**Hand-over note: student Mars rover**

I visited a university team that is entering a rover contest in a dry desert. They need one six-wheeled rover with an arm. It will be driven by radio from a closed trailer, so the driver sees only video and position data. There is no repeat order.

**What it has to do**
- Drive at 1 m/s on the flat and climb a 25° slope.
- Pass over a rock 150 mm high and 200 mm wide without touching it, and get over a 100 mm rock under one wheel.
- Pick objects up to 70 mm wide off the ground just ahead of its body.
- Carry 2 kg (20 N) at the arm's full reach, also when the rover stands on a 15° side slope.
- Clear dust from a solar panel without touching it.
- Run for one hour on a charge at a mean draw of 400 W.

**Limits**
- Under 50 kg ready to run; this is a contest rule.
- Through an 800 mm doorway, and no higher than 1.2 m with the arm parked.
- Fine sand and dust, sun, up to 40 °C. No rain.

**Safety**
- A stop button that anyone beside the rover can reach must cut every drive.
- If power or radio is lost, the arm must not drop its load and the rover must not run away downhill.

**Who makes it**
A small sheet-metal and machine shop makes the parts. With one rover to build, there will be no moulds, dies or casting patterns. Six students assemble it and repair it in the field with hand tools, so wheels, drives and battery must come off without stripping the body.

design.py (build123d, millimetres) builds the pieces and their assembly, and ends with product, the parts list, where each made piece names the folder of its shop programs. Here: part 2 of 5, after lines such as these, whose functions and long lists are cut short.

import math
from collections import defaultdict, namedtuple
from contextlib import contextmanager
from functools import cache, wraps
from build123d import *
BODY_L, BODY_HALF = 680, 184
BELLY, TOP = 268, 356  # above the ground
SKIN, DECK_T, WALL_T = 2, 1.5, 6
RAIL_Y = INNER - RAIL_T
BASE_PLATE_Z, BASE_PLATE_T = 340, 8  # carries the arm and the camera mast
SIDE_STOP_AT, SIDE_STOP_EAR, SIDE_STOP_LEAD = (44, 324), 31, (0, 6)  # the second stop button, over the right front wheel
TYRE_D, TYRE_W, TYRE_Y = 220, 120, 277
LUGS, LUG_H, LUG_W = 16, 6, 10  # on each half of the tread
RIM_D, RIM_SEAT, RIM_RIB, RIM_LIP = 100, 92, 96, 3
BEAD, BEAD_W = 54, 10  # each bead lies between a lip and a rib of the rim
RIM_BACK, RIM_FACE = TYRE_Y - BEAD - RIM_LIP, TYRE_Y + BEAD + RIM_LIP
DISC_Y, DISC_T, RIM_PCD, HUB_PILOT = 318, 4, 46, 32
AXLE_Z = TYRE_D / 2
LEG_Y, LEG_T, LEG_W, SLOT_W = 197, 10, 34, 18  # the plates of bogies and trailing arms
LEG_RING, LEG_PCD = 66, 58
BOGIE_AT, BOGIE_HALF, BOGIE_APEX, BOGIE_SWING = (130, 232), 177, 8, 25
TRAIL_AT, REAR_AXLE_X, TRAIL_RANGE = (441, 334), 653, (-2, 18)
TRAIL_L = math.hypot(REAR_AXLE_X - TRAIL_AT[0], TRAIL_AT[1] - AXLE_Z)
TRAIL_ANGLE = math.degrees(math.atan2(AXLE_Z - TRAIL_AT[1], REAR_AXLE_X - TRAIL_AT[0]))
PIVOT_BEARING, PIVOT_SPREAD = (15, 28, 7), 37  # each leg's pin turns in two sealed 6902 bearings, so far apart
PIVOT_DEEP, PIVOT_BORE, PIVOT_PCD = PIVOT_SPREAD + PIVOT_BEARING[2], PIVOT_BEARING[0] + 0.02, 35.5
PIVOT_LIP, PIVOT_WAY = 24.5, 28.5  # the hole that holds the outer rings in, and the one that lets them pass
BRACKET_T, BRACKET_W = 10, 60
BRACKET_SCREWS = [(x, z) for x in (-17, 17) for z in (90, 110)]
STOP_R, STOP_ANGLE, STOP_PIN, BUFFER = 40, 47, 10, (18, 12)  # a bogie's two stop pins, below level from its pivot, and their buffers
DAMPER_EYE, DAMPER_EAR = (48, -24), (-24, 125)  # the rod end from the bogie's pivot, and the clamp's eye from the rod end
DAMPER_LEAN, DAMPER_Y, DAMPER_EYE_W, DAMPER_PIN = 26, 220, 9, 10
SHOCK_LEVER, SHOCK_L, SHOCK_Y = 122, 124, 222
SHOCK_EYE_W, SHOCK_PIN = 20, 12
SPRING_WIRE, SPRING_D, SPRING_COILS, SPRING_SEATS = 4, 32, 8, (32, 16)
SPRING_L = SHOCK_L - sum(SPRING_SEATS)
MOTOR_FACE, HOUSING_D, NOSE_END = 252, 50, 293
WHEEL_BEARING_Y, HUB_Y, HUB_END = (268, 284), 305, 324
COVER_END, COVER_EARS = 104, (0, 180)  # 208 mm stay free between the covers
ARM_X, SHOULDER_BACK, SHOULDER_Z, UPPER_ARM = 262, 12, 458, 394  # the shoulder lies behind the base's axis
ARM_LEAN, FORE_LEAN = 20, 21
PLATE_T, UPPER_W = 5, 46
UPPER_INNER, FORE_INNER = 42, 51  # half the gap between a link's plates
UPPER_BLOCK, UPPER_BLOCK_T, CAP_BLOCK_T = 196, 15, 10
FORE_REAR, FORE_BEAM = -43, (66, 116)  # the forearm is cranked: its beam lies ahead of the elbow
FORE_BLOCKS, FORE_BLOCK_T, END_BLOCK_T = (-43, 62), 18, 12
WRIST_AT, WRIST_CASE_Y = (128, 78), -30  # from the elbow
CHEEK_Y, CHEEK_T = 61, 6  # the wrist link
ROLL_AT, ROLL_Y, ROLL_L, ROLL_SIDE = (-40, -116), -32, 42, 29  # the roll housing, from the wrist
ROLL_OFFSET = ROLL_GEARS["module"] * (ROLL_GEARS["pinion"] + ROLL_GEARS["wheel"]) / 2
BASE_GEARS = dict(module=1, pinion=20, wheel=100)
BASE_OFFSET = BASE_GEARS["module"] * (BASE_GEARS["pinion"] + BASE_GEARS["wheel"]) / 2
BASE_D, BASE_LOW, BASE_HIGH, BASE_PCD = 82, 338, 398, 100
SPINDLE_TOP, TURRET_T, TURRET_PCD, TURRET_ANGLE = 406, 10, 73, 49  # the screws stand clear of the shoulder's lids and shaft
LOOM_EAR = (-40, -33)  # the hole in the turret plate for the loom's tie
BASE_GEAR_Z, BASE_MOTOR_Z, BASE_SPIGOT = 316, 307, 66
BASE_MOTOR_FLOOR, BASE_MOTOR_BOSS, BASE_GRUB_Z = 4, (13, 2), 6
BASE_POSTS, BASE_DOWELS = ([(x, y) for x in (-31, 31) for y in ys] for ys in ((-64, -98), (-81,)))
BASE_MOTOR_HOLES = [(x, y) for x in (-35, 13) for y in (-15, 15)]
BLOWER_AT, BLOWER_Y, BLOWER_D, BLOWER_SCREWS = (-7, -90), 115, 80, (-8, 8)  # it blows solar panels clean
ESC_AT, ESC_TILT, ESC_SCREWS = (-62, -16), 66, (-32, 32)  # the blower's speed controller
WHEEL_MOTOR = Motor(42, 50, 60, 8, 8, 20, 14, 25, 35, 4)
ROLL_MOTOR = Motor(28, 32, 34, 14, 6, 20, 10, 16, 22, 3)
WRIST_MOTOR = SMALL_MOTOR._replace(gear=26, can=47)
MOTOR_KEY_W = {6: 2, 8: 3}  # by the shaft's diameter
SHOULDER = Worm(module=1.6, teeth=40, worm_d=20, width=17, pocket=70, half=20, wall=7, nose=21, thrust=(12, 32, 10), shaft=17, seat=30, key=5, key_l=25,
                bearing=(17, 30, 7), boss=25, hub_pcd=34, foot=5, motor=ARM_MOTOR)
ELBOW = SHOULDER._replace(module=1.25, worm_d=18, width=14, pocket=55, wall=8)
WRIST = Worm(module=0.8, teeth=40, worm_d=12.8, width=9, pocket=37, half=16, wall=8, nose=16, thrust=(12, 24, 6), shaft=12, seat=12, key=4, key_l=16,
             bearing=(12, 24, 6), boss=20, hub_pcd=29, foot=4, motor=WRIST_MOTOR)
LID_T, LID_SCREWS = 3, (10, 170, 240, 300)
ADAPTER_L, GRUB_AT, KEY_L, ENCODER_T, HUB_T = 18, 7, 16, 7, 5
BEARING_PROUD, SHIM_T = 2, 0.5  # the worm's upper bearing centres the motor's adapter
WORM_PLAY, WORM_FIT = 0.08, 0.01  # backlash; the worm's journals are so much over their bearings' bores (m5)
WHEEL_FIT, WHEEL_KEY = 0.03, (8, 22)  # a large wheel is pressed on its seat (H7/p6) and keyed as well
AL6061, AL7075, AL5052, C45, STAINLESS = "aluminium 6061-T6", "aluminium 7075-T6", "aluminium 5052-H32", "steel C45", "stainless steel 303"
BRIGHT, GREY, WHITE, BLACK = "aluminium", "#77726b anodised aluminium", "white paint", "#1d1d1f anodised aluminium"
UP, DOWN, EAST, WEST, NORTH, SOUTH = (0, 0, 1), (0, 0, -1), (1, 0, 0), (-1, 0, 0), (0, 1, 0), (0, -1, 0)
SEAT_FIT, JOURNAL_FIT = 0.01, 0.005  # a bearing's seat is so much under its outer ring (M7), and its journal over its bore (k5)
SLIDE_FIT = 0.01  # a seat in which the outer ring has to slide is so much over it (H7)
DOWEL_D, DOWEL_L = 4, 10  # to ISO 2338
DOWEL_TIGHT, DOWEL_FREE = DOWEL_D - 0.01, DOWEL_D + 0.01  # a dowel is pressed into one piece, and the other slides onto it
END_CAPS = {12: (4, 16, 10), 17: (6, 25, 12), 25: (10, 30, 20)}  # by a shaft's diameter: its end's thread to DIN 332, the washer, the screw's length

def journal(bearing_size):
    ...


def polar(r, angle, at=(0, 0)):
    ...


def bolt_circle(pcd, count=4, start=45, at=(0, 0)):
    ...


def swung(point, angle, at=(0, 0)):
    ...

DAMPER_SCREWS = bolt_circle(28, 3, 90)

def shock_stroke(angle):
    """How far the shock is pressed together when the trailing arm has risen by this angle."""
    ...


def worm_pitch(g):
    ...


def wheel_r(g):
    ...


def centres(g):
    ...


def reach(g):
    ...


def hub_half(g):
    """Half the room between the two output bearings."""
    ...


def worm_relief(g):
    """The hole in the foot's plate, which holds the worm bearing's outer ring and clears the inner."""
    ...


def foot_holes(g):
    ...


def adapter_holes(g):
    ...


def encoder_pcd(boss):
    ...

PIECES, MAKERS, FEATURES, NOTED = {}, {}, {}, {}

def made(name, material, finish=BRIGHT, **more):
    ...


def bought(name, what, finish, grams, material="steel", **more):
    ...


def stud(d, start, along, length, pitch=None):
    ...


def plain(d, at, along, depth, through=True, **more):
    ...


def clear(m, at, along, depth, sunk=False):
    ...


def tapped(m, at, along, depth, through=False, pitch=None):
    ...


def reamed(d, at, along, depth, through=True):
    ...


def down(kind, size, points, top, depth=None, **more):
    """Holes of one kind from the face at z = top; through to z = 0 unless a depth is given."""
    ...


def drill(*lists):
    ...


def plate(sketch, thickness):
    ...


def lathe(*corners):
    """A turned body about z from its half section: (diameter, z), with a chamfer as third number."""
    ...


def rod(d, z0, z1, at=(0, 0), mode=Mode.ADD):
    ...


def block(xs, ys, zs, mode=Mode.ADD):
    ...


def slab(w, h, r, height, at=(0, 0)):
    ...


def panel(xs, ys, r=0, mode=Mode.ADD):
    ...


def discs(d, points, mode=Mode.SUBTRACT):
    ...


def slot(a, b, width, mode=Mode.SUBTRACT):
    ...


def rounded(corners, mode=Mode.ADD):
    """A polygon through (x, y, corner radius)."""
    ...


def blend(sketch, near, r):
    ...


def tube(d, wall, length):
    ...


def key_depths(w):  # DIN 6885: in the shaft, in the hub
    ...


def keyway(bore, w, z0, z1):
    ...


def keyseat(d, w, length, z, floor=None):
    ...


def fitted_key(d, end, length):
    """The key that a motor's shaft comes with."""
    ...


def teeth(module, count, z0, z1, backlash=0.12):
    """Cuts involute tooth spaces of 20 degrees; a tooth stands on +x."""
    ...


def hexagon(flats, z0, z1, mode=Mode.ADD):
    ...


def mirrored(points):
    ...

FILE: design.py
CHARGE = "GX16 panel socket, 2 pole, 10 A, with nut and dust cap"


@bought("Charging socket", CHARGE, "nickel", 14, "zinc alloy")
def make_charging_socket():
    with BuildPart() as p:
        lathe((0, -14), (16, -14, 0.5), (16, 0), (19, 0), (19, 2), (18, 2), (18, 10, 1), (0, 10))
        stud(16, (0, 0, -1), DOWN, 13, 1)
    return p.part


@bought("Charging socket nut", CHARGE, "nickel", 2, "zinc alloy")
def make_charging_socket_nut():
    with BuildPart() as p:
        hexagon(19, -WALL_T - 3, -WALL_T)
        drill([tapped(16, (0, 0, -WALL_T), DOWN, 3, True, 1)])
    return p.part


def panel_nut():
    with BuildPart() as p:
        rod(29, -WALL_T - 6, -WALL_T)
        drill([tapped(22, (0, 0, -WALL_T), DOWN, 6, True, 1.5)])
    return p.part


def contact_block(half, deep):
    block((-half, half), (-half, half), (-deep, -WALL_T - 7))
    drill([tapped(22, (0, 0, -WALL_T - 7), DOWN, 8, pitch=1.5)])


STOP, SWITCH = "red mushroom emergency switch-off, latching, 2 NC, for a 22 mm hole", "battery isolator switch 22 mm, 100 A DC, rotary"


@bought("Stop button contacts", STOP, "grey plastic", 42, "pa6")
def make_stop_button_contacts():
    with BuildPart() as p:
        contact_block(14, 47)
    return p.part


def panel_neck():
    lathe((0, -19), (22, -19), (22, 0), (29.5, 0), (29.5, 11, 1), (0, 11))
    stud(22, (0, 0, -1), DOWN, 18, 1.5)


@bought("Stop button", STOP, "red plastic", 28, "pa6")
def make_stop_button():
    with BuildPart() as p:
        panel_neck()
        lathe((0, 11), (18, 11), (18, 20), (40, 20, 1), (40, 31), (32, 37), (0, 39))
    return p.part


@bought("Stop button nut", STOP, "grey plastic", 4, "pa6")
def make_stop_button_nut():
    return panel_nut()


@bought("Main switch contacts", SWITCH, "black plastic", 70, "pa6")
def make_main_switch_contacts():
    with BuildPart() as p:
        contact_block(16, 42)
    return p.part


@bought("Main switch", SWITCH, "black plastic", 24, "pa6")
def make_main_switch():
    with BuildPart() as p:
        panel_neck()
        block((-4, 4), (-16, 16), (11, 26))
    return p.part


@bought("Main switch nut", SWITCH, "grey plastic", 4, "pa6")
def make_main_switch_nut():
    return panel_nut()


SIDE_STOP = "red mushroom emergency switch-off, latching, 2 NC, in a dust-tight box 52 x 58 x 48 with two ears and a rear lead entry"


@bought("Side stop box", SIDE_STOP, "yellow plastic", 110, "pa6")
def make_side_stop_box():
    with BuildPart() as p:
        slab(2 * SIDE_STOP_EAR + 12, 16, 4, 4)
        slab(52, 58, 4, 48)
        rod(9.6, -6, 0, SIDE_STOP_LEAD)  # lines the hole in the side wall
        rod(5, -6, 6, SIDE_STOP_LEAD, mode=Mode.SUBTRACT)
        drill(down(clear, 4, [(-SIDE_STOP_EAR, 0), (SIDE_STOP_EAR, 0)], 4))
    return p.part


@bought("Side stop button", SIDE_STOP, "red plastic", 28, "pa6")
def make_side_stop_button():
    with BuildPart() as p:
        lathe((0, 48), (29.5, 48), (29.5, 54, 1), (18, 54), (18, 62), (40, 62, 1), (40, 73), (32, 79), (0, 81))
    return p.part


# ---- Suspension
@made("Bogie bracket", AL7075, GREY)
def make_bogie_bracket():
    half, top = BRACKET_W / 2, TOP - 2 - BOGIE_AT[1]
    with BuildPart() as p:
        with BuildSketch(mode=Mode.PRIVATE) as s:
            rounded([(-half, 0, 0), (half, 0, 0), (half, top, 10), (-half, top, 10)])
            Circle(half)
            face = [swung((along, BUFFER[0] / 2), BOGIE_SWING - STOP_ANGLE) for along in (20, STOP_R + 6)]
            for k in (-1, 1):  # the ears behind the legs, whose undersides stop the bogie's buffers
                rounded([(k * x, y, r) for x, y, r in ((*face[0], 0), (*face[1], 1), (STOP_R + 7, -4, 2), (half, 12, 0), (20, 12, 0))])
            panel((-14, 14), (28, 78), 10, Mode.SUBTRACT)
            discs(PIVOT_LIP, [(0, 0)])
        plate(s, BRACKET_T)
        drill(down(clear, 5, BRACKET_SCREWS, BRACKET_T, sunk=True), down(clear, 4, bolt_circle(PIVOT_PCD), BRACKET_T, sunk=True))
    return p.part


CROSS_END, CROSS_PLUG, CROSS_D, CROSS_WALL = PIVOT_DEEP + 7, 20, 28, 2


def cross_tube(face):
    with BuildPart() as p:
        tube(CROSS_D, CROSS_WALL, 2 * (face - CROSS_END))
    return p.part


@made("Cross tube", AL6061, GREY)
def make_cross_tube():
    return cross_tube(BODY_HALF)


@made("Rear cross tube", AL6061)
def make_rear_cross_tube():
    return cross_tube(RAIL_Y)


@made("Cross tube end", AL6061, GREY)
def make_cross_tube_end():  # the housing of a leg's two bearings
    plug, seat, end = CROSS_D - 2 * CROSS_WALL - 0.1, PIVOT_BEARING[1] + SLIDE_FIT, CROSS_END + CROSS_PLUG
    with BuildPart() as p:
        lathe((seat, 0, 0.5), (43, 0, 0.5), (43, 17), (34, 26), (34, CROSS_END, 1), (plug, CROSS_END), (plug, end, 0.8), (19, end), (19, PIVOT_DEEP + 4),
              (23.5, PIVOT_DEEP + 4), (23.5, PIVOT_DEEP), (seat, PIVOT_DEEP))
        drill([tapped(4, (*at, 0), UP, 12) for at in bolt_circle(PIVOT_PCD)])
    return p.part


def pivot_pin(face):  # the end screw draws inner rings, spacer, sleeve and leg against its head, so that they turn as one
    d, head, end = journal(PIVOT_BEARING), face - PIVOT_DEEP, LEG_Y + LEG_T - 0.5
    with BuildPart() as p:
        lathe((0, head - 3), (19, head - 3, 0.5), (19, head, 0.2), (d, head), (d, end, 0.6), (0, end))
        drill(down(tapped, 8, [(0, 0)], end, 17))
    return p.part


@made("Bogie pin", STAINLESS, "stainless steel")
def make_bogie_pin():
    return pivot_pin(BODY_HALF)


@made("Trailing pin", STAINLESS, "stainless steel")
def make_trailing_pin():
    return pivot_pin(RAIL_Y)


def pivot_sleeve(face):  # its flange carries the leg, and keeps the sand from the bearing
    flange = BODY_HALF + BRACKET_T + 0.5
    with BuildPart() as p:
        lathe((PIVOT_BORE, face, 0.3), (19, face, 0.2), (19, flange), (36, flange, 0.3), (36, LEG_Y, 0.3), (PIVOT_BORE, LEG_Y, 0.3))
    return p.part


@made("Bogie sleeve", AL7075)
def make_bogie_sleeve():
    return pivot_sleeve(BODY_HALF)


@made("Trailing sleeve", AL7075)
def make_trailing_sleeve():
    return pivot_sleeve(RAIL_Y)


def pivot_spacer(bore, d):
    length = PIVOT_SPREAD - PIVOT_BEARING[2]
    with BuildPart() as p:
        lathe((bore, 0), (d, 0, 0.2), (d, length, 0.2), (bore, length))
    return p.part


@made("Pivot inner spacer", AL7075)
def make_pivot_inner_spacer():
    return pivot_spacer(PIVOT_BEARING[0] + 0.1, 19)


@made("Pivot outer spacer", AL6061)
def make_pivot_outer_spacer():
    return pivot_spacer(24.2, PIVOT_BEARING[1] - 0.1)


@made("Trailing boss", AL6061)
def make_trailing_boss():  # its nose reaches through wall and rail, and holds the bearings in
    face, nose = BODY_HALF + BRACKET_T, PIVOT_WAY - 0.3
    with BuildPart() as p:
        lathe((PIVOT_LIP, RAIL_Y), (nose, RAIL_Y, 0.4), (nose, BODY_HALF), (46, BODY_HALF, 0.4), (46, face, 0.4), (PIVOT_LIP, face, 0.3))
        drill(down(clear, 4, bolt_circle(PIVOT_PCD), face, BRACKET_T, sunk=True))
    return p.part


def leg_holes(at):
    return down(clear, 4, bolt_circle(LEG_PCD, at=at), LEG_T) + down(tapped, 3, [polar(LEG_PCD / 2, a, at) for a in COVER_EARS], LEG_T)


BOGIE_AXLES = [(s * BOGIE_HALF, AXLE_Z - BOGIE_AT[1]) for s in (-1, 1)]
BOGIE_STOPS = [polar(STOP_R, a) for a in (STOP_ANGLE - 180, -STOP_ANGLE)]


@made("Bogie", AL7075, GREY)
def make_bogie():
    apex = (0, BOGIE_APEX)
    along = lambda axle, d: tuple(a + (b - a) * d / math.dist(apex, axle) for a, b in zip(apex, axle))
    with BuildPart() as p:
        with BuildSketch(mode=Mode.PRIVATE) as s:
            crotch = apex[1] - LEG_W / 2 * math.dist(apex, BOGIE_AXLES[1]) / BOGIE_HALF
            for axle in BOGIE_AXLES:
                slot(apex, axle, LEG_W, Mode.ADD)
            blend(s, [(0, crotch)], 90)
            Circle(32)
            discs(LEG_RING + 2, BOGIE_AXLES, Mode.ADD)
            blend(s, [(-31, 7), (31, 7)], 30)
            discs(HOUSING_D + 0.3, BOGIE_AXLES)
            discs(14, [along(BOGIE_AXLES[0], 52)])
            for axle in BOGIE_AXLES:
                for a, b in ((82, 116), (146, 168)):
                    slot(along(axle, a), along(axle, b), SLOT_W)
        plate(s, LEG_T)
        drill(down(reamed, PIVOT_BORE, [(0, 0)], LEG_T), down(tapped, 6, [DAMPER_EYE], LEG_T), *map(leg_holes, BOGIE_AXLES),
              down(reamed, STOP_PIN, BOGIE_STOPS, LEG_T))
    return p.part


@made("Bogie stop pin", C45, "blackened steel")
def make_bogie_stop_pin():  # pressed in from the inner side until it is flush; its head keeps the buffer on
    d, head = STOP_PIN + 0.03, LEG_Y - BUFFER[1]
    with BuildPart() as p:
        lathe((0, head - 2), (14, head - 2, 0.4), (14, head, 0.2), (d, head), (d, LEG_Y + LEG_T, 0.5), (0, LEG_Y + LEG_T))
    return p.part


@bought("Bogie buffer", f"polyurethane buffer bush {STOP_PIN} x {BUFFER[0]} x {BUFFER[1]}, 90 Shore A", "black rubber", 2.5, "rubber")
def make_bogie_buffer():
    bore, (d, length) = STOP_PIN + 0.03, BUFFER
    with BuildPart() as p:
        lathe((bore, LEG_Y - length), (d, LEG_Y - length, 0.5), (d, LEG_Y, 0.5), (bore, LEG_Y))
    return p.part


@made("Trailing arm", AL7075, GREY)
def make_trailing_arm():
    along = lambda d: polar(d, TRAIL_ANGLE)
    with BuildPart() as p:
        with BuildSketch(mode=Mode.PRIVATE) as s:
            slot((0, 0), along(TRAIL_L), LEG_W, Mode.ADD)
            Circle(19)
            discs(LEG_RING + 2, [along(TRAIL_L)], Mode.ADD)
            discs(HOUSING_D + 0.3, [along(TRAIL_L)])
            for a, b in ((36, 90), (152, 204), (234, 256)):
                slot(along(a), along(b), SLOT_W)
        plate(s, LEG_T)
        drill(down(reamed, PIVOT_BORE, [(0, 0)], LEG_T), down(tapped, 8, [along(SHOCK_LEVER)], LEG_T), leg_holes(along(TRAIL_L)))
    return p.part


def eye_post(foot, stem, y0, eye_y, eye_w, pin, m):
    """A stand-off with a journal for the eye of a damper or shock; a screw through it clamps it."""
    seat, end, bore = eye_y - eye_w / 2 - 0.1, eye_y + eye_w / 2 + 0.1, m + 0.5
    low = [(foot, y0, 0.4), (foot, y0 + 4, 0.4), (stem, y0 + 4)] if foot else [(stem, y0, 0.4)]
    lathe((bore, y0), *low, (stem, seat, 0.4), (pin - 0.04, seat), (pin - 0.04, end, 0.4), (bore, end))


@made("Damper mount", AL6061, BLACK)
def make_damper_mount():
    with BuildPart() as p:
        eye_post(40, 19, BODY_HALF, DAMPER_Y, DAMPER_EYE_W, DAMPER_PIN, 6)
        drill(down(clear, 4, DAMPER_SCREWS, BODY_HALF + 4, 4))
    return p.part


@made("Damper post", STAINLESS, "stainless steel")
def make_damper_post():
    with BuildPart() as p:
        eye_post(0, 15, LEG_Y + LEG_T, DAMPER_Y, DAMPER_EYE_W, DAMPER_PIN, 6)
    return p.part


@made("Shock mount", AL6061, BLACK)
def make_shock_mount():
    with BuildPart() as p:
        eye_post(34, 19, BODY_HALF, SHOCK_Y, SHOCK_EYE_W, SHOCK_PIN, 8)
    return p.part


@made("Shock post", STAINLESS, "stainless steel")
def make_shock_post():
    with BuildPart() as p:
        eye_post(0, 19, LEG_Y + LEG_T, SHOCK_Y, SHOCK_EYE_W, SHOCK_PIN, 8)
    return p.part


def eye(d, bore, width, x, z):
    with Locations(Pos(x, 0, z) * Rot(90, 0, 0)):
        Cylinder(d / 2, width)
        Cylinder(bore / 2, width, mode=Mode.SUBTRACT)


DAMPER_STROKE, DAMPER_TUBE, PISTON_Z, PISTON_T = 60, (58, 203), 126, 8  # the bogie's own stops leave 6 mm of the stroke unused at either end
DAMPER = f"motorcycle steering damper, through rod, 22 mm, stroke {DAMPER_STROKE}, with clamp and rod end"


@bought("Damper tube", DAMPER, BRIGHT, 120, "aluminium")
def make_damper_tube():
    low, high = PISTON_Z - DAMPER_STROKE / 2, PISTON_Z + PISTON_T + DAMPER_STROKE / 2
    with BuildPart() as p:
        seams = [(d, z + k) for z in (DAMPER_TUBE[0] + 4, DAMPER_TUBE[1] - 4) for d, k in ((22, -0.6), (20.6, -0.6), (20.6, 0.6), (22, 0.6))]  # of its end caps
        lathe((9.1, DAMPER_TUBE[0]), (22, DAMPER_TUBE[0], 1), *seams, (22, DAMPER_TUBE[1], 1), (9.1, DAMPER_TUBE[1]), (9.1, high), (17, high), (17, low),
              (9.1, low))
    return p.part


@bought("Damper clamp", DAMPER, BLACK, 35, "aluminium")
def make_damper_clamp():
    x, z = DAMPER_EAR
    with BuildPart() as p:
        lathe((22, z - 10), (28, z - 10, 1), (28, z + 10, 1), (22, z + 10))
        block((x, -12), (-DAMPER_EYE_W / 2, DAMPER_EYE_W / 2), (z - 9, z + 9))
        eye(20, DAMPER_PIN, DAMPER_EYE_W, x, z)
    return p.part


@bought("Damper rod", DAMPER, "chrome", 150)
def make_damper_rod():
    with BuildPart() as p:
        lathe((0, 6), (8, 6), (8, 11), (13, 15), (13, 27, 1), (9, 27), (9, PISTON_Z), (16.9, PISTON_Z), (16.9, PISTON_Z + PISTON_T),
              (9, PISTON_Z + PISTON_T), (9, 249), (0, 249))
        eye(20, DAMPER_PIN, DAMPER_EYE_W, 0, 0)
    return p.part


@bought("Damper knob", DAMPER, "black plastic", 4, "pa6")
def make_damper_knob():
    with BuildPart() as p:
        lathe((9, 245), (16, 245, 1), (16, 255, 2), (0, 255), (0, 249), (9, 249))
    return p.part


SHOCK, SHOCK_PISTON = "bicycle coil shock absorber, 128 x 42, spring 17 N/mm, 81 free", 54


@bought("Shock body", SHOCK, "chrome", 110)
def make_shock_body():
    low, high, seat = SHOCK_PISTON - shock_stroke(TRAIL_RANGE[1]), SHOCK_PISTON + 4 - shock_stroke(TRAIL_RANGE[0]), SPRING_SEATS[0]
    with BuildPart() as p:
        lock_ring = [(22, seat - 10), (30, seat - 10, 0.5), (30, seat - 6)]
        lathe((0, 7), (18, 7), (18, 12), (22, 14), *lock_ring, (36, seat - 6, 1), (36, seat, 0.5), (22, seat), (22, high + 4, 1), (8.1, high + 4),
              (8.1, high), (17, high), (17, low), (0, low))
        with Locations((0, 0, seat - 3)), PolarLocations(18, 6):  # notches of the preload nut
            Box(3, 4, 6, mode=Mode.SUBTRACT)
        eye(22, SHOCK_PIN, SHOCK_EYE_W, 0, 0)
    return p.part


@bought("Shock rod", SHOCK, "chrome", 75)
def make_shock_rod():
    seat = SHOCK_L - SPRING_SEATS[1]
    with BuildPart() as p:
        lathe((0, SHOCK_PISTON), (16.9, SHOCK_PISTON), (16.9, SHOCK_PISTON + 4), (8, SHOCK_PISTON + 4), (8, seat - 2), (23.5, seat - 2), (23.5, seat),
              (35, seat), (35, seat + 3, 1), (16, seat + 4), (16, SHOCK_L - 7), (0, SHOCK_L - 7))
        eye(22, SHOCK_PIN, SHOCK_EYE_W, 0, SHOCK_L)
    return p.part


@bought("Shock spring", SHOCK, "black paint", 70, "spring steel")
def make_shock_spring():  # pressed by 5 mm, it carries its corner of the rover at rest; the pull of a skid turn takes a third of its stroke
    r, pitch = (SPRING_D - SPRING_WIRE) / 2, SPRING_L / SPRING_COILS
    with BuildPart() as p:
        turn = Wire([Edge.make_helix(pitch, pitch, r)])
        coil = Solid.sweep(Face(Wire.make_circle(SPRING_WIRE / 2, Plane(turn @ 0, z_dir=turn % 0))), turn, is_frenet=True)
        add([coil.translate((0, 0, k * pitch), transform=True) for k in range(SPRING_COILS)])
        rod(SPRING_D + 2, 0, SPRING_L, mode=Mode.INTERSECT)
    return p.part


# ---- Wheels; z is the distance from the rover's middle
WHEEL_BEARING, CAP_END, FLANGE_END, AXLE_STEP = (15, 28, 7), NOSE_END + 8, LEG_Y + LEG_T + 8, 12


@made("Motor housing", AL6061)
def make_motor_housing():  # seats for two 6902 bearings and the motor's pilot
    leg, seat = LEG_Y + LEG_T, WHEEL_BEARING[1] - SEAT_FIT
    with BuildPart() as p:
        lathe((43, LEG_Y + 0.5, 0.6), (HOUSING_D, LEG_Y + 0.5, 0.6), (HOUSING_D, leg), (LEG_RING, leg, 0.5), (LEG_RING, FLANGE_END, 0.5),
              (47, FLANGE_END), (47, NOSE_END, 0.5),
              (seat, NOSE_END, 0.5), (seat, WHEEL_BEARING_Y[0]), (25.05, WHEEL_BEARING_Y[0]), (25.05, MOTOR_FACE, 0.4), (43, MOTOR_FACE))
        drill([tapped(4, (*at, leg), UP, 8, True) for at in bolt_circle(LEG_PCD)],
              down(clear, 4, bolt_circle(WHEEL_MOTOR.pcd, 4, 0), NOSE_END, NOSE_END - MOTOR_FACE))
    return p.part


@made("Seal cap", AL6061)
def make_seal_cap():
    ring = WHEEL_BEARING_Y[1] + WHEEL_BEARING[2]
    with BuildPart() as p:
        lathe((24.2, ring), (27.95, ring, 0.4), (27.95, NOSE_END), (47, NOSE_END, 0.4), (47, CAP_END, 0.5), (26, CAP_END, 0.5), (26, CAP_END - 7),
              (24.2, CAP_END - 7))
        drill(down(clear, 4, bolt_circle(WHEEL_MOTOR.pcd, 4, 0), CAP_END, CAP_END - NOSE_END))
    return p.part


@bought("Shaft seal", "rotary shaft seal 15 x 26 x 7, type A, nbr", "black rubber", 5.5, "rubber")
def make_shaft_seal():
    with BuildPart() as p:
        lathe((26, 0, 0.4), (26, 7, 0.4), (18, 7), (17.8, 5), (15, 2), (18.2, 0.4), (20, 1), (19, 5), (23, 5), (23, 0))
    return p.part


@made("Axle", C45, "blackened steel")
def make_axle():
    start, collar, end = MOTOR_FACE + 3, (WHEEL_BEARING_Y[0] + WHEEL_BEARING[2], WHEEL_BEARING_Y[1]), HUB_END - 0.5
    d = journal(WHEEL_BEARING)
    with BuildPart() as p:
        lathe((0, MOTOR_FACE + 24), (8.02, MOTOR_FACE + 24), (8.02, start, 0.4), (d, start, 0.5), (d, collar[0]), (18.5, collar[0], 0.3),
              (18.5, collar[1], 0.3), (d, collar[1]),
              (d, HUB_Y, 0.5), (AXLE_STEP - 0.01, HUB_Y), (AXLE_STEP - 0.01, end, 0.5), (0, end))
        keyseat(15, 3.02, 22, start + 6, 2)
        keyseat(AXLE_STEP, 4, KEY_L, (HUB_Y + end) / 2)
        drill(down(tapped, 4, [(0, 0)], end, 10))
    return p.part


@made("Wheel hub", C45, "blackened steel")
def make_wheel_hub():
    with BuildPart() as p:
        lathe((AXLE_STEP, HUB_Y, 0.4), (22, HUB_Y, 0.4), (22, DISC_Y - 7), (55, DISC_Y - 7, 0.5), (55, DISC_Y, 0.5), (HUB_PILOT - 0.05, DISC_Y),
              (HUB_PILOT - 0.05, HUB_END, 0.8), (AXLE_STEP, HUB_END, 0.4))
        keyway(AXLE_STEP, 4, HUB_Y, HUB_END)
        drill([tapped(5, (*at, DISC_Y), DOWN, 7, True) for at in bolt_circle(RIM_PCD)])
    return p.part


@made("Rim", AL6061)
def make_rim():
    face, rib = DISC_Y + DISC_T, BEAD - BEAD_W - 0.2
    half = [(RIM_SEAT, rib - 5), (RIM_RIB, rib - 3), (RIM_RIB, rib, 0.5), (RIM_SEAT, rib), (RIM_SEAT, BEAD), (RIM_D, BEAD, 0.5), (RIM_D, BEAD + RIM_LIP, 1)]
    with BuildPart() as p:
        lathe((RIM_SEAT - 4, RIM_BACK, 0.5), *((d, TYRE_Y + s * z, *edge) for s in (-1, 1) for d, z, *edge in half[::s]),
              (87, RIM_FACE, 1), (82, face, 2),
              (HUB_PILOT, face, 0.4), (HUB_PILOT, DISC_Y, 0.5), (RIM_SEAT - 4, DISC_Y, 2))
        drill(down(clear, 5, bolt_circle(RIM_PCD), face, DISC_T))
    return p.part


def tyre_body(half):
    """A body of revolution from the (radius, z, corner radius) of one half of its section."""
    with BuildSketch(Plane.XZ, mode=Mode.PRIVATE) as s:
        rounded([*half, *((r, -z, k) for r, z, k in half[::-1])])
    return Solid.revolve(s.sketch.faces()[0], 360, Axis.Z)


TYRE, CROWN, BEAD_R = f"chevron monster truck tyre {TYRE_D} x {TYRE_W} with foam insert", TYRE_D / 2, RIM_SEAT / 2 + 0.05


def tyre_room():
    return tyre_body([(BEAD_R, BEAD - BEAD_W, 0), (RIM_RIB / 2 + 1, BEAD - BEAD_W, 0), (60, 50, 0), (84, 52, 0), (95, 41, 0), (CROWN - LUG_H - 4, 14, 0)])


@bought("Tyre", TYRE, "#1b1b1b rubber", 560, "rubber")
def make_tyre():
    with BuildPart() as lug:
        with BuildSketch(Plane.YZ.offset(CROWN - 27)):
            Polygon((-22, -5), (LUG_W - 21, -6), (LUG_W + 3, 26), (LUG_W + 20, 70), (18, 70), (3, 28), align=None)
        extrude(amount=32)
        add(tyre_body([(70, TYRE_W / 2, 0), (CROWN - 6, TYRE_W / 2, 22), (CROWN, 14, 80)]).rotate(Axis.Z, 180), mode=Mode.INTERSECT)
    with BuildPart() as p:
        add(tyre_body([(BEAD_R, BEAD, 0), (CROWN - LUG_H - 7, TYRE_W / 2, 24), (CROWN - LUG_H, 12, 70)]))
        add([half.rotate(Axis.Z, 360 / LUGS * (k + shift), transform=True) for half, shift in ((lug.part, 0), (lug.part.mirror(Plane.XY), 0.5))
             for k in range(LUGS)])
        add(tyre_room(), mode=Mode.SUBTRACT)
    return p.part


@bought("Tyre insert", TYRE, "grey foam", 70, "foam")
def make_tyre_insert():
    with BuildPart() as p:
        add(tyre_room())
        rod(RIM_RIB + 0.1, -BEAD, BEAD, mode=Mode.SUBTRACT)
    return p.part


@made("Motor cover", "ASA", "white plastic")
def make_motor_cover():
    with BuildPart() as p:
        with BuildSketch(Plane.XY.offset(LEG_Y - 3)):
            SlotCenterToCenter(LEG_PCD, 10)
        extrude(amount=3)
        bead = [(d, COVER_END + z) for d, z in ((45, 11), (46.4, 12), (46.4, 14), (45, 15))]
        lathe((0, COVER_END), (45, COVER_END, 1.5), *bead, (45, COVER_END + 22), (46.4, COVER_END + 23), (46.4, LEG_Y), (0, LEG_Y))
        rod(42.8, COVER_END + 24, LEG_Y, mode=Mode.SUBTRACT)
        rod(42.4, COVER_END + 2, LEG_Y, mode=Mode.SUBTRACT)
        drill(down(clear, 3, [polar(LEG_PCD / 2, a) for a in COVER_EARS], LEG_Y, 3),
              [plain(6, (0, s * 22.5, COVER_END + 6), (0, -s, 0), 2) for s in (-1, 1)])  # the lead leaves above, the lower hole drains
    return p.part


# ---- Arm base
BASE_BEARING, BASE_FLANGE_Z, GEAR_HUB = (25, 47, 12), BASE_PLATE_Z + BASE_PLATE_T, 38
BASE_BEARING_Z = (BASE_LOW + 2, BASE_HIGH - BASE_BEARING[2])
SPANNER_SLOT, SPANNER_Z = (12, 4, 3), BASE_HIGH - 6  # four slots for a hook spanner: length, width and depth


@made("Base housing", AL6061)
def make_base_housing():
    seat, low, flange, spigot = BASE_BEARING[1] - SEAT_FIT, BASE_BEARING_Z[0] + BASE_BEARING[2], BASE_FLANGE_Z, BASE_SPIGOT - 0.05
    with BuildPart() as p:
        lathe((seat, BASE_LOW, 0.6), (spigot, BASE_LOW, 0.6), (spigot, flange), (114, flange, 0.5), (114, flange + 7.5, 0.5), (BASE_D, flange + 7.5),
              (BASE_D, BASE_HIGH, 1.5),
              (seat, BASE_HIGH, 0.6), (seat, BASE_BEARING_Z[1]), (42, BASE_BEARING_Z[1]), (42, low), (seat, low))
        with BuildSketch(Plane.YZ.offset(BASE_D / 2 - SPANNER_SLOT[2]), mode=Mode.PRIVATE) as s, Locations((0, SPANNER_Z)):
            SlotOverall(*SPANNER_SLOT[:2])
        notch = extrude(s.sketch, amount=2 * SPANNER_SLOT[2], mode=Mode.PRIVATE)
        add([notch.rotate(Axis.Z, a) for a in range(0, 360, 90)], mode=Mode.SUBTRACT)
        drill([tapped(6, (*at, flange), UP, 7.5, True) for at in bolt_circle(BASE_PCD, 6, 0)],
              [tapped(3, (*at, BASE_LOW), UP, 7) for at in bolt_circle(encoder_pcd(GEAR_HUB), 2, 0)])
    return p.part


@made("Base spindle", AL7075)
def make_base_spindle():  # runs in two 7005 bearings
    d, end = journal(BASE_BEARING), BASE_GEAR_Z + 0.5
    with BuildPart() as p:
        lathe((0, end), (d, end, 0.8), (d, BASE_HIGH), (31, BASE_HIGH), (31, BASE_HIGH + 1), (BASE_D, BASE_HIGH + 1, 0.5), (BASE_D, SPINDLE_TOP, 0.5),
              (19.97, SPINDLE_TOP), (19.97, SPINDLE_TOP + 4, 0.6), (0, SPINDLE_TOP + 4))
        keyseat(BASE_BEARING[0], 6, KEY_L, BASE_GEAR_Z + 11)
        drill([tapped(10, (0, 0, end), UP, 20)], [tapped(5, (*at, SPINDLE_TOP), DOWN, SPINDLE_TOP - BASE_HIGH - 1, True) for at in TURRET_SCREWS])
    return p.part


@made("Base spacer", AL7075)
def make_base_spacer():  # between the inner rings: the end screw clamps through it, and its length sets the preload
    bore, low, high = BASE_BEARING[0] + 0.1, BASE_BEARING_Z[0] + BASE_BEARING[2], BASE_BEARING_Z[1]
    with BuildPart() as p:
        lathe((bore, low, 0.4), (31, low, 0.4), (31, high, 0.4), (bore, high, 0.4))
    return p.part


TURRET_SCREWS = mirrored([polar(TURRET_PCD / 2, a) for a in (TURRET_ANGLE, 180 - TURRET_ANGLE)])


@made("Base gear", AL7075)
def make_base_gear():
    m, count, top = BASE_GEARS["module"], BASE_GEARS["wheel"], BASE_BEARING_Z[0]
    with BuildPart() as p:
        lathe((25.01, BASE_GEAR_Z, 0.4), (m * (count + 2), BASE_GEAR_Z, 0.3), (m * (count + 2), BASE_GEAR_Z + 9, 0.3), (GEAR_HUB, BASE_GEAR_Z + 9),
              (GEAR_HUB, top, 0.5), (25.01, top, 0.5))
        teeth(m, count, BASE_GEAR_Z, BASE_GEAR_Z + 9)
        keyway(25, 6, BASE_GEAR_Z, top)
    return p.part


@made("Base pinion", C45, "blackened steel")
def make_base_pinion():
    m, count, low = BASE_GEARS["module"], BASE_GEARS["pinion"], BASE_MOTOR_BOSS[1] + 0.5
    with BuildPart() as p:
        lathe((8.02, low, 0.3), (17, low, 0.4), (17, 8.5), (m * (count + 2), 8.5, 0.3), (m * (count + 2), 18.5, 0.3), (8.02, 18.5, 0.3))
        teeth(m, count, 8.5, 18.5)
        keyway(8, MOTOR_KEY_W[8], low, 18.5)
        drill([tapped(3, (-8.5, 0, BASE_GRUB_Z), EAST, 5, True)])
    return p.part


@made("Base motor plate", AL6061)
def make_base_motor_plate():  # one block, walled on three sides; it centres the motor by its boss and is dowelled to the base plate
    high, axis, (boss, land) = BASE_PLATE_Z - BASE_MOTOR_Z, (0, -BASE_OFFSET), BASE_MOTOR_BOSS
    half = [(38, -107, 4), (38, -56, 4), (20, -56, 7), (20, -41, 5)]
    with BuildPart() as p:
        with BuildSketch():
            rounded(half + [(-x, y, r) for x, y, r in half[::-1]])
        extrude(amount=high)
        with BuildSketch(Plane.XY.offset(BASE_MOTOR_FLOOR)) as room:  # open toward the gear
            panel((-23, 23), (-101, -30), 8)
        extrude(amount=high, mode=Mode.SUBTRACT)
        with BuildSketch(Plane.XY.offset(land)) as recess:  # for the pinion's hub
            discs(19, [axis], Mode.ADD)
        extrude(amount=high, mode=Mode.SUBTRACT)
        NOTED.update(blank=p.part, hollows=[s.sketch.faces()[0] for s in (room, recess)])
        drill(down(plain, boss - 0.2, [axis], land, ream=boss + 0.02), down(clear, 4, [swung(at, 90, axis) for at in BASE_MOTOR_HOLES], BASE_MOTOR_FLOOR),
              down(clear, 5, BASE_POSTS, high), down(reamed, DOWEL_TIGHT, BASE_DOWELS, high))
    return p.part


BASE_MOTOR = "right-angle self-locking gear motor 24 V, 20 W, 10 rpm, 3.5 N m, keyed 8 mm shaft, 13 mm pilot"


@bought("Base motor", BASE_MOTOR, "zinc alloy", 390, "zinc alloy and steel")
def make_base_motor():
    with BuildPart() as p:
        slab(58, 40, 3, -33, (-11, 0))
        with Locations(Pos(-66, 0, -16.5) * Rot(0, 90, 0)):
            Cylinder(15.75, 52)
        for y in (-10, 10):
            block((-100, -92), (y - 0.25, y + 0.25), (-18, -15))
        rod(BASE_MOTOR_BOSS[0], 0, BASE_MOTOR_BOSS[1])
        rod(8.1, -20, BASE_MOTOR_BOSS[1], mode=Mode.SUBTRACT)
        drill(down(tapped, 4, BASE_MOTOR_HOLES, 0, 6))
    return p.part


@bought("Base motor shaft", BASE_MOTOR, "steel", 19)
def make_base_motor_shaft():
    with BuildPart() as p:
        lathe((0, -20), (8, -20), (8, 15, 0.4), (0, 15))
        fitted_key(8, 15, 10)
    return p.part

SHOULDER_FEET = [(SHOULDER_BACK - y, z) for y, z in foot_holes(SHOULDER)]


@made("Turret plate", AL6061)
def make_turret_plate():
    with BuildPart() as p:
        with BuildSketch(mode=Mode.PRIVATE) as s:
            rounded([(-62, -20, 5), (-48, -50, 6), (-32, -50, 6), (-22, -36, 6), (30, -36, 10), (56, -23, 5), (56, 23, 5), (30, 36, 10),
                     (-30, 36, 10), (-62, 20, 5)])
            discs(worm_relief(SHOULDER), [(SHOULDER_BACK - centres(SHOULDER), 0)])
        plate(s, TURRET_T)
        drill(down(reamed, 20, [(0, 0)], TURRET_T), down(clear, 5, TURRET_SCREWS, TURRET_T), down(plain, 10, [LOOM_EAR], TURRET_T),
              [clear(SHOULDER.foot, (*at, 0), UP, TURRET_T, sunk=True) for at in SHOULDER_FEET])
    return p.part


# ---- Worm gear cases
def lid_holes(g):
    return [polar((g.pocket + g.wall) / 2, a) for a in LID_SCREWS]


def worm_case(g):  # a third full of synthetic worm gear grease, which the lids and the sealed bearings keep in
    r, a = reach(g), centres(g)
    with BuildPart() as p:
        with BuildSketch(Plane.XY.offset(-g.half)):
            rounded([(-r, -r, 2), (r, -r, r - 0.5), (r, a + g.nose, 1), (-r, a + g.nose, 1)])
            Circle(g.pocket / 2, mode=Mode.SUBTRACT)
        extrude(amount=2 * g.half)
        NOTED["blank"] = p.part
        drill([reamed(g.thrust[1] + SLIDE_FIT, (r, a, 0), WEST, 2 * r)],
              [tapped(3, (*at, s * g.half), (0, 0, -s), 7) for at in lid_holes(g) for s in (-1, 1)],
              [tapped(g.foot, (-r, y, z), EAST, 2 * g.foot) for y, z in foot_holes(g)],
              [tapped(3, (r, a + y, z), WEST, 8) for y, z in adapter_holes(g)])
    return p.part


def case_lid(g):  # its seat takes a 69-series bearing to ISO 15
    seat, top, rim, low = g.bearing[1] - SEAT_FIT, g.half + LID_T, 2 * reach(g) - 1, hub_half(g)
    with BuildPart() as p:
        lathe((seat, low + 0.5, 0.4), (g.bearing[1] + 6, low + 0.5, 0.5), (g.bearing[1] + 6, g.half - 4),
              (g.pocket - 0.04, g.half - 4, 0.5), (g.pocket - 0.04, g.half), (rim, g.half, 0.3), (rim, top, 0.5),
              (g.boss + 1.2, top, 0.3), (g.boss + 1.2, low + g.bearing[2]), (seat, low + g.bearing[2]))
        drill(down(clear, 3, lid_holes(g), top, LID_T), down(tapped, 3, bolt_circle(encoder_pcd(g.boss), 2, 90), top, 4))
    return p.part


def tooth_space(g, z, top):
    """What a hob of the worm's size takes out of the wheel at the level z, up to the radius top, as the two roll on each other."""
    a, pitch, flank = centres(g), worm_pitch(g), math.tan(math.radians(20))
    root = a - math.sqrt((g.worm_d / 2 + 1.2 * g.module) ** 2 - z * z)

    def edge(r, s):
        swept = []
        for y in (root + (r - root) * k / 24 for k in range(25)):
            x = s * (pitch / 4 + WORM_PLAY / 2 - (math.hypot(a - y, z) - g.worm_d / 2) * flank) - pitch * math.atan2(z, a - y) / 2 / math.pi
            swept += [s * (turn - (r * math.sin(turn) - x) / wheel_r(g)) for turn in (k * math.acos(min(y / r, 1)) for k in (-1, 1))]
        return Vector(*polar(r, 90 - s * math.degrees(max(swept))), z)

    shares = [0, 0.12, 0.4, 0.7, 1]
    left, right = (Edge.make_spline([edge(root + (top - root) * k, s) for k in shares], parameters=shares) for s in (-1, 1))
    return Wire([left, Edge.make_line(left @ 1, right @ 1), right, Edge.make_line(right @ 0, left @ 0)])


def wheel_hub_ends(g):
    return (2 - hub_half(g), hub_half(g) - 0.5) if g.seat > g.shaft else (-hub_half(g), hub_half(g))


def wheel_key(g):
    return WHEEL_KEY if g.seat > g.shaft else (g.key, 2 * hub_half(g))


def wheel_name(g):
    return f"throated worm wheel, module {g.module}, {g.teeth} teeth, for a {g.worm_d} mm single-start worm, bronze CuSn12Ni, bore {g.seat} H7 with keyway"


def worm_wheel(g):  # a stock wheel: its teeth wrap round the worm and touch it along a line
    outside, half, throat, (low, high) = wheel_r(g) + 1.5 * g.module, g.width / 2, g.worm_d / 2 - g.module, wheel_hub_ends(g)
    bore, hub = (g.seat, g.seat + 12) if g.seat > g.shaft else (g.seat + 0.01, g.boss)
    with BuildPart() as p:
        lathe((bore, low, 0.4), (hub, low, 0.3), (hub, -half), (2 * outside, -half), (2 * outside, half), (hub, half), (hub, high, 0.3), (bore, high, 0.4))
        Torus(centres(g), throat, mode=Mode.SUBTRACT)
        space = Solid.make_loft([tooth_space(g, (half + 0.2) * k, outside + 0.2) for k in (-1, -0.7, -0.35, 0, 0.35, 0.7, 1)])
        add([space.rotate(Axis.Z, 360 * (k + 0.5) / g.teeth, transform=True) for k in range(g.teeth)], mode=Mode.SUBTRACT)
        keyway(g.seat, wheel_key(g)[0], low, high)
    return p.part


def worm(g):  # right-handed, one start, self-locking, with hardened and polished flanks
    r, m, pitch, seat, wide = reach(g), g.module, worm_pitch(g), g.thrust[0] + WORM_FIT, g.thrust[2]
    tip, root, half, neck = g.worm_d + 2 * m, g.worm_d - 2.5 * m, 9 * m, 9 * m + 1.6 * pitch
    low, high, end, flank = wide - r, r + BEARING_PROUD - wide, r + ADAPTER_L - 6, math.tan(math.radians(20))
    collar = (3 * g.thrust[0] + g.thrust[1]) / 4
    width = lambda d: pitch / 2 + 0.02 + (d - g.worm_d) * flank
    start = -5 * pitch + (pitch / 2 if g.teeth % 4 == 0 else 0)
    with BuildPart() as p:
        lathe((0, 0.5 - r), (seat, 0.5 - r, 0.5), (seat, low), (collar, low, 0.3), (collar, -neck, 0.3), (root - 0.4, -neck, 0.5), (root - 0.4, -half, 0.4),
              (tip, -half, m), (tip, half, m), (root - 0.4, half, 0.4), (root - 0.4, neck, 0.5),
              (collar, neck, 0.3), (collar, high, 0.3), (seat, high), (seat, end, 0.5), (g.motor.shaft + 0.02, end, 0.3), (g.motor.shaft + 0.02, end - 14),
              (0, end - 14))
        section = Face(Wire.make_polygon([(d / 2, 0, start + s * width(d) / 2) for d, s in ((root, -1), (tip + 0.4, -1), (tip + 0.4, 1), (root, 1))]))
        groove = Solid.sweep(section, Wire([Edge.make_helix(pitch, pitch, root / 2, (0, 0, start))]), is_frenet=True)
        for k in range(1, 9):
            if abs(start + (k + 0.5) * pitch) < half + 0.8 * pitch:
                add(groove.translate((0, 0, k * pitch), transform=True) & Solid.make_cylinder(tip, 2 * half + 1, Plane.XY.offset(-half - 0.5)),
                    mode=Mode.SUBTRACT)
        NOTED["worm"] = dict(pitch=pitch, tip=tip, root=root, half=half, start=start, land=width(root))
        if g.motor.key:  # an open slot, so that the motor slides out
            keyseat(g.thrust[0], MOTOR_KEY_W[g.motor.shaft] + 0.02, g.motor.key + 4, end + 2 - g.motor.key / 2, g.motor.shaft / 2 - 0.5)
        else:
            drill([tapped(3, (g.thrust[0] / 2, 0, r + GRUB_AT), WEST, (g.thrust[0] - g.motor.shaft) / 2, True)])
    return p.part


def motor_adapter(g):
    s = g.motor
    with BuildPart() as p:
        slab(2 * g.nose, 2 * g.half, 2, ADAPTER_L)
        rod(g.thrust[1] + 0.02, 0, BEARING_PROUD + SHIM_T, mode=Mode.SUBTRACT)
        with BuildSketch():
            Circle(10.5)
            for a in (0, 180):
                slot((0, 0), polar(s.pcd / 2, a), 2.6 * s.m, Mode.ADD)
        extrude(amount=ADAPTER_L - 4, mode=Mode.SUBTRACT)
        rod(s.boss + 0.05, 0, ADAPTER_L, mode=Mode.SUBTRACT)
        NOTED["blank"] = p.part
        drill([clear(3, (*at, 0), UP, ADAPTER_L) for at in adapter_holes(g)], down(clear, s.m, bolt_circle(s.pcd, 2, 0), ADAPTER_L, 4))
        if not s.key:  # the way to the set screw
            drill([plain(4, (g.nose, 0, GRUB_AT), WEST, g.nose - s.pcd / 2 - s.m)])
    return p.part


def hub_key(g, outer):
    """The middle of the key under a hub whose plate's outer face lies at this distance."""
    return outer + HUB_T - 2 - g.key_l / 2


def joint_shaft(g, low, high, keys):
    d, room, (collar, end), w = journal(g.bearing), hub_half(g), wheel_hub_ends(g), wheel_key(g)[0]
    ring, seat, stop = g.shaft + 4, g.seat + WHEEL_FIT, g.seat + 4
    middle = [(d, -room), (ring, -room), (ring, 0.5 - room), (stop, 0.5 - room, 0.3), (stop, collar, 0.3), (seat, collar), (seat, end, 0.8), (ring, end),
              (ring, room), (d, room)] if g.seat > g.shaft else []
    with BuildPart() as p:
        lathe((0, low), (d, low, 0.6), *middle, (d, high, 0.6), (0, high))
        keyseat(stop if middle else g.seat, w, 2 * room + w, 0, g.seat / 2 - key_depths(w)[0])  # a square-ended key bears along the whole of the bronze hub
        for z in keys:
            keyseat(g.shaft, g.key, g.key_l, z)
        m, _, length = END_CAPS[g.shaft]
        drill([tapped(m, (0, 0, low), UP, length), tapped(m, (0, 0, high), DOWN, length)])
    return p.part


def hub_dowels(g, turn=0):
    """Two dowels between a hub's screws carry the joint's torque into the plate."""
    return bolt_circle(g.hub_pcd, 2, 90 + turn)


def hub_seat(g, turn, thickness):
    """The holes of a plate for a hub that is turned by this angle."""
    return [*down(reamed, g.boss, [(0, 0)], thickness), *down(tapped, 4, bolt_circle(g.hub_pcd, 4, 45 + turn), thickness),
            *down(reamed, DOWEL_FREE, hub_dowels(g, turn), thickness)]


def joint_hub(g, outer):
    start, end = hub_half(g) + g.bearing[2], outer + HUB_T
    with BuildPart() as p:
        lathe((g.shaft + 0.01, start, 0.4), (g.boss - 0.01, start, 0.4), (g.boss - 0.01, outer), (g.hub_pcd + 9, outer, 0.3),
              (g.hub_pcd + 9, end, 0.6), (g.shaft + 0.01, end, 0.4))
        keyway(g.shaft, g.key, start, end)
        drill(down(clear, 4, bolt_circle(g.hub_pcd), end, HUB_T), down(reamed, DOWEL_TIGHT, hub_dowels(g), end, HUB_T))
    return p.part


SHOULDER_OUT, ELBOW_OUT, WRIST_OUT, WRIST_COLLAR = UPPER_INNER + PLATE_T, FORE_INNER + PLATE_T, CHEEK_Y + CHEEK_T + WRIST_CASE_Y, WRIST.half + LID_T + 8
SHOULDER_KEYS, ELBOW_KEYS = ([s * hub_key(g, outer) for s in (-1, 1)] for g, outer in ((SHOULDER, SHOULDER_OUT), (ELBOW, ELBOW_OUT)))
WRIST_KEYS = [hub_key(WRIST, WRIST_OUT)]


@made("Shoulder case", AL6061)
def make_shoulder_case():
    return worm_case(SHOULDER)


@made("Shoulder lid", AL6061)
def make_shoulder_lid():
    return case_lid(SHOULDER)


@bought("Shoulder worm wheel", wheel_name(SHOULDER), "bronze", 435, "phosphor bronze")
def make_shoulder_worm_wheel():
    return worm_wheel(SHOULDER)


@made("Shoulder worm", "alloy steel 42CrMo4", "steel")
def make_shoulder_worm():
    return worm(SHOULDER)


@made("Shoulder shaft", C45, "blackened steel")
def make_shoulder_shaft():
    return joint_shaft(SHOULDER, -SHOULDER_OUT - HUB_T + 0.5, SHOULDER_OUT + HUB_T - 0.5, SHOULDER_KEYS)


@made("Shoulder hub", AL7075)
def make_shoulder_hub():
    return joint_hub(SHOULDER, SHOULDER_OUT)


@made("Elbow case", AL6061)
def make_elbow_case():
    return worm_case(ELBOW)


@made("Elbow lid", AL6061)
def make_elbow_lid():
    return case_lid(ELBOW)


@bought("Elbow worm wheel", wheel_name(ELBOW), "bronze", 218, "phosphor bronze")
def make_elbow_worm_wheel():
    return worm_wheel(ELBOW)


@made("Elbow worm", "alloy steel 42CrMo4", "steel")
def make_elbow_worm():
    return worm(ELBOW)


@made("Elbow shaft", C45, "blackened steel")
def make_elbow_shaft():
    return joint_shaft(ELBOW, -ELBOW_OUT - HUB_T + 0.5, ELBOW_OUT + HUB_T - 0.5, ELBOW_KEYS)


@made("Elbow hub", AL7075)
def make_elbow_hub():
    return joint_hub(ELBOW, ELBOW_OUT)


@made("Wrist case", AL6061)
def make_wrist_case():
    return worm_case(WRIST)


@made("Wrist lid", AL6061)
def make_wrist_lid():
    return case_lid(WRIST)


@bought("Wrist worm wheel", wheel_name(WRIST), "bronze", 72, "phosphor bronze")
def make_wrist_worm_wheel():
    return worm_wheel(WRIST)


@made("Wrist worm", "alloy steel 42CrMo4", "steel")
def make_wrist_worm():
    return worm(WRIST)


@made("Wrist shaft", C45, "blackened steel")
def make_wrist_shaft():
    return joint_shaft(WRIST, 0.5 - WRIST_COLLAR, WRIST_OUT + HUB_T - 0.5, WRIST_KEYS)


@made("Wrist hub", AL7075)
def make_wrist_hub():
    return joint_hub(WRIST, WRIST_OUT)


@made("Arm motor adapter", AL6061)
def make_arm_motor_adapter():
    return motor_adapter(SHOULDER)


@made("Wrist motor adapter", AL6061)
def make_wrist_motor_adapter():
    return motor_adapter(WRIST)


@made("Wrist collar", AL6061)
def make_wrist_collar():
    g = WRIST
    with BuildPart() as p:
        start = hub_half(g) + g.bearing[2]
        lathe((g.shaft + 0.01, start, 0.4), (g.boss - 0.01, start, 0.4), (g.boss - 0.01, WRIST_COLLAR, 0.5), (g.shaft + 0.01, WRIST_COLLAR, 0.4))
    return p.part


# ---- Upper arm and forearm; x runs along the link and y to its front
CAP_BLOCK, BLOCK_SCREWS, CAP_SCREWS = UPPER_ARM + reach(ELBOW), (-14, 14), (-8, 8)
CAP_DOWELS = [(CAP_BLOCK + CAP_BLOCK_T / 2, y) for y in (-18, 18)]  # they carry the elbow's torque from its block into the plates
UPPER_SCREWS = [(UPPER_BLOCK + UPPER_BLOCK_T / 2, y) for y in BLOCK_SCREWS] + [(CAP_BLOCK + CAP_BLOCK_T / 2, y) for y in CAP_SCREWS]
END_BLOCK, END_SCREWS, FORE_BLOCK_W = WRIST_AT[0] + reach(WRIST), (68, 88), 44
FORE_MID = FORE_BEAM[1] - FORE_BLOCK_W / 2
FORE_SCREWS = [(x + FORE_BLOCK_T / 2, FORE_MID + y) for x in FORE_BLOCKS for y in BLOCK_SCREWS] + [(END_BLOCK + END_BLOCK_T / 2, y)
    for y in END_SCREWS]


@made("Upper arm plate", AL6061)
def make_upper_arm_plate():
    half, end = UPPER_W / 2, CAP_BLOCK + CAP_BLOCK_T + 2
    with BuildPart() as p:
        with BuildSketch(mode=Mode.PRIVATE) as s:
            rounded([(0, -half, 0), (end, -half, 4), (end, half, 4), (0, half, 0)])
            Circle(half + 2)
            discs(ELBOW.boss + 2, [(UPPER_ARM, 0)])
            for a, b in ((52, 68), (105, 121), (158, 172), (236, 256), (292, 312), (348, 356)):
                slot((a, 0), (b, 0), 28)
        plate(s, PLATE_T)
        drill(hub_seat(SHOULDER, -ARM_LEAN, PLATE_T), down(clear, 5, UPPER_SCREWS, PLATE_T), down(reamed, DOWEL_FREE, CAP_DOWELS, PLATE_T))
    return p.part


def block_threads(half, places, z):
    return [tapped(5, (s * half, y, z), (-s, 0, 0), 10) for s in (-1, 1) for y in places]


def cross_block(half, width, thick, passage=None):
    """A spacer between two link plates, pocketed from above."""
    with BuildPart() as p:
        block((-half, half), (-width / 2, width / 2), (0, thick))
        with BuildSketch(Plane.XY.offset(2.5)):
            RectangleRounded(2 * half - 32, width - 6, 6)
            RectangleRounded(2 * half - 8, 14, 6)
        extrude(amount=thick, mode=Mode.SUBTRACT)
        if passage:
            rod(WRIST_MOTOR.d + 3, 0, thick, passage, Mode.SUBTRACT)
        NOTED["blank"] = p.part
        drill(block_threads(half, BLOCK_SCREWS, thick / 2))
    return p.part


@made("Upper arm block", AL6061)
def make_upper_arm_block():
    return cross_block(UPPER_INNER, UPPER_W, UPPER_BLOCK_T)


@made("Elbow block", AL6061)
def make_elbow_block():
    g, half = ELBOW, UPPER_W / 2
    with BuildPart() as p:
        with BuildSketch(mode=Mode.PRIVATE) as s:
            front, rear, side = centres(g) + g.nose + 2, -reach(g), g.half + 3
            rounded([(-UPPER_INNER, -half, 0), (-side, rear, 4), (side, rear, 4), (UPPER_INNER, -half, 0), (UPPER_INNER, half, 0), (side, front, 4),
                     (-side, front, 4), (-UPPER_INNER, half, 0)])
            discs(worm_relief(g), [(0, centres(g))])
        plate(s, CAP_BLOCK_T)
        drill(block_threads(UPPER_INNER, CAP_SCREWS, CAP_BLOCK_T / 2),
              [reamed(DOWEL_TIGHT, (k * UPPER_INNER, y, CAP_BLOCK_T / 2), (-k, 0, 0), DOWEL_L - PLATE_T + 2, False) for k in (-1, 1) for _, y in CAP_DOWELS],
              down(clear, g.foot, [(z, y) for y, z in foot_holes(g)], CAP_BLOCK_T, sunk=True))
    return p.part


@made("Forearm plate", AL6061)
def make_forearm_plate():
    (low, high), end = FORE_BEAM, END_BLOCK + END_BLOCK_T
    with BuildPart() as p:
        with BuildSketch(mode=Mode.PRIVATE) as s:
            rounded([(FORE_REAR, high, 3), (FORE_REAR, 50, 20), (-24, 0, 0), (24, 0, 0), (4, low, 10), (96, low, 10), (112, 56, 10), (end, 56, 6),
                     (end, high, 3)])
            Circle(24)
            panel((FORE_BLOCKS[0] + FORE_BLOCK_T + 6, FORE_BLOCKS[1] - 4), (low + 7, high - 6), 8, Mode.SUBTRACT)
            discs(WRIST.boss + 2, [WRIST_AT])
            discs(18, [(-12, 44), (96, 96)])
            discs(6, [(-35, 63), (-24, 63), (140, 106)])
        plate(s, PLATE_T)
        drill(hub_seat(ELBOW, -ARM_LEAN - FORE_LEAN, PLATE_T), down(clear, 5, FORE_SCREWS, PLATE_T))
    return p.part


@made("Forearm rear block", AL6061)
def make_forearm_rear_block():
    return cross_block(FORE_INNER, FORE_BLOCK_W, FORE_BLOCK_T)


@made("Forearm middle block", AL6061)
def make_forearm_middle_block():
    return cross_block(FORE_INNER, FORE_BLOCK_W, FORE_BLOCK_T, (-WRIST_CASE_Y, WRIST_AT[1] + centres(WRIST) - FORE_MID))


@made("Forearm end block", AL6061)
def make_forearm_end_block():
    g = WRIST
    with BuildPart() as p:
        with BuildSketch(mode=Mode.PRIVATE) as s:
            panel((-FORE_INNER, FORE_INNER), (WRIST_AT[1] - reach(g), FORE_BEAM[1] + 2))
            discs(worm_relief(g), [(-WRIST_CASE_Y, WRIST_AT[1] + centres(g))])
        plate(s, END_BLOCK_T)
        drill(block_threads(FORE_INNER, END_SCREWS, END_BLOCK_T / 2),
              down(clear, g.foot, [(z - WRIST_CASE_Y, WRIST_AT[1] + y) for y, z in foot_holes(g)], END_BLOCK_T, sunk=True))
    return p.part


# ---- Wrist
ROLL_SIDE_SCREWS, ROLL_FRONT_SCREWS = (-18, 0, 18), bolt_circle(36)
ROLL_REAR_SCREWS = mirrored([(-22, 20), (30, 19)])
ROLL_BEARING, ROLL_SPREAD = (15, 28, 7), 20  # the spindle turns in two sealed 6902 bearings, so far apart
ROLL_DEEP, ROLL_SPACER_L, ROLL_GEAR_Z = ROLL_SPREAD + ROLL_BEARING[2], ROLL_SPREAD - ROLL_BEARING[2], 5 - ROLL_L
ROLL_GEAR_ROOM, ROLL_PINION_ROOM = ROLL_DEEP + 2, ROLL_L - 19  # the floors of their pockets, under the front face
SENSOR_PILOT, SENSOR_SCREWS = 12, [(0, -15), (0, 15)]  # the roll's encoder
ESC_HOLES = [polar(d, ESC_TILT, ESC_AT) for d in ESC_SCREWS]


@made("Wrist link", AL6061, GREY)
def make_wrist_link():
    x, y = ROLL_AT
    with BuildPart() as p:
        with BuildSketch(mode=Mode.PRIVATE) as s:
            rounded([(x, y - 25, 3), (x + ROLL_L, y - 25, 3), (12, -100, 10), (20, 0, 0), (-14, 14, 0), (*swung((40, 14), ESC_TILT, ESC_AT), 4),
                     (*swung((-40, 14), ESC_TILT, ESC_AT), 4), (x, -72, 10)])
            Circle(20)
            slot((-14, -40), (-14, -56), 26)
        plate(s, CHEEK_T)
        drill(hub_seat(WRIST, 90 - FORE_LEAN, CHEEK_T), down(tapped, 3, ESC_HOLES, CHEEK_T),
              down(clear, 5, [(x + 8, y + d) for d in ROLL_SIDE_SCREWS], CHEEK_T),
              down(clear, 4, [(BLOWER_AT[0] + d, BLOWER_AT[1] + 5) for d in BLOWER_SCREWS], CHEEK_T))
    return p.part


def roll_outline():
    rounded([(-ROLL_SIDE, -25, 2), (44, -25, 16), (44, 25, 16), (-ROLL_SIDE, 25, 2)])


@made("Roll housing", AL6061)
def make_roll_housing():
    with BuildPart() as p:
        with BuildSketch():
            roll_outline()
        extrude(amount=-ROLL_L)
        rod(ROLL_BEARING[1] - SEAT_FIT, -ROLL_DEEP, 0, mode=Mode.SUBTRACT)
        rod(PIVOT_LIP, -ROLL_L, 0, mode=Mode.SUBTRACT)
        rod(46, -ROLL_L, -ROLL_GEAR_ROOM, mode=Mode.SUBTRACT)
        rod(20, -ROLL_L, -ROLL_PINION_ROOM, (ROLL_OFFSET, 0), Mode.SUBTRACT)
        NOTED["blank"] = p.part
        drill([tapped(5, (-ROLL_SIDE, y, -8), EAST, 9) for y in ROLL_SIDE_SCREWS], down(tapped, 3, ROLL_FRONT_SCREWS, 0, 6),
              [tapped(3, (*at, -ROLL_L), UP, 7) for at in ROLL_REAR_SCREWS])
    return p.part


@made("Roll motor plate", AL6061)
def make_roll_motor_plate():
    with BuildPart() as p:
        with BuildSketch(mode=Mode.PRIVATE) as s:
            roll_outline()
        plate(s, 3)
        drill(down(clear, 3, ROLL_REAR_SCREWS, 3), down(reamed, ROLL_MOTOR.boss + 0.02, [(ROLL_OFFSET, 0)], 3),
              down(reamed, SENSOR_PILOT + 0.02, [(0, 0)], 3), down(tapped, 3, SENSOR_SCREWS, 3),
              down(clear, 3, bolt_circle(ROLL_MOTOR.pcd, 4, 45, (ROLL_OFFSET, 0)), 3, sunk=True))
    return p.part


@bought("Roll encoder", "absolute on-axis magnetic encoder 22 mm, 12 bit, 5 V", "black plastic", 9, "pa6")
def make_roll_encoder():
    with BuildPart() as p:
        with BuildSketch():
            slot(*SENSOR_SCREWS, 8, Mode.ADD)
        extrude(amount=-3)
        lathe((0, -9), (22, -9, 0.8), (22, 0), (SENSOR_PILOT, 0), (SENSOR_PILOT, 2.5, 0.4), (0, 2.5))
        block((-5, 5), (-2, 2), (-9, -5), Mode.SUBTRACT)  # keyed socket
        drill(down(clear, 3, SENSOR_SCREWS, 0, 3))
    return p.part


@bought("Magnet screw", "hexagon screw M4 x 10 with a diametric magnet in its head, for an on-axis encoder", "stainless steel", 2)
def make_magnet_screw():
    with BuildPart() as p:
        hexagon(8, 0, 3.2)
        lathe((0, -10), (4, -10, 0.4), (4, 0), (0, 0))
        stud(4, (0, 0, 0), DOWN, 10)
    return p.part
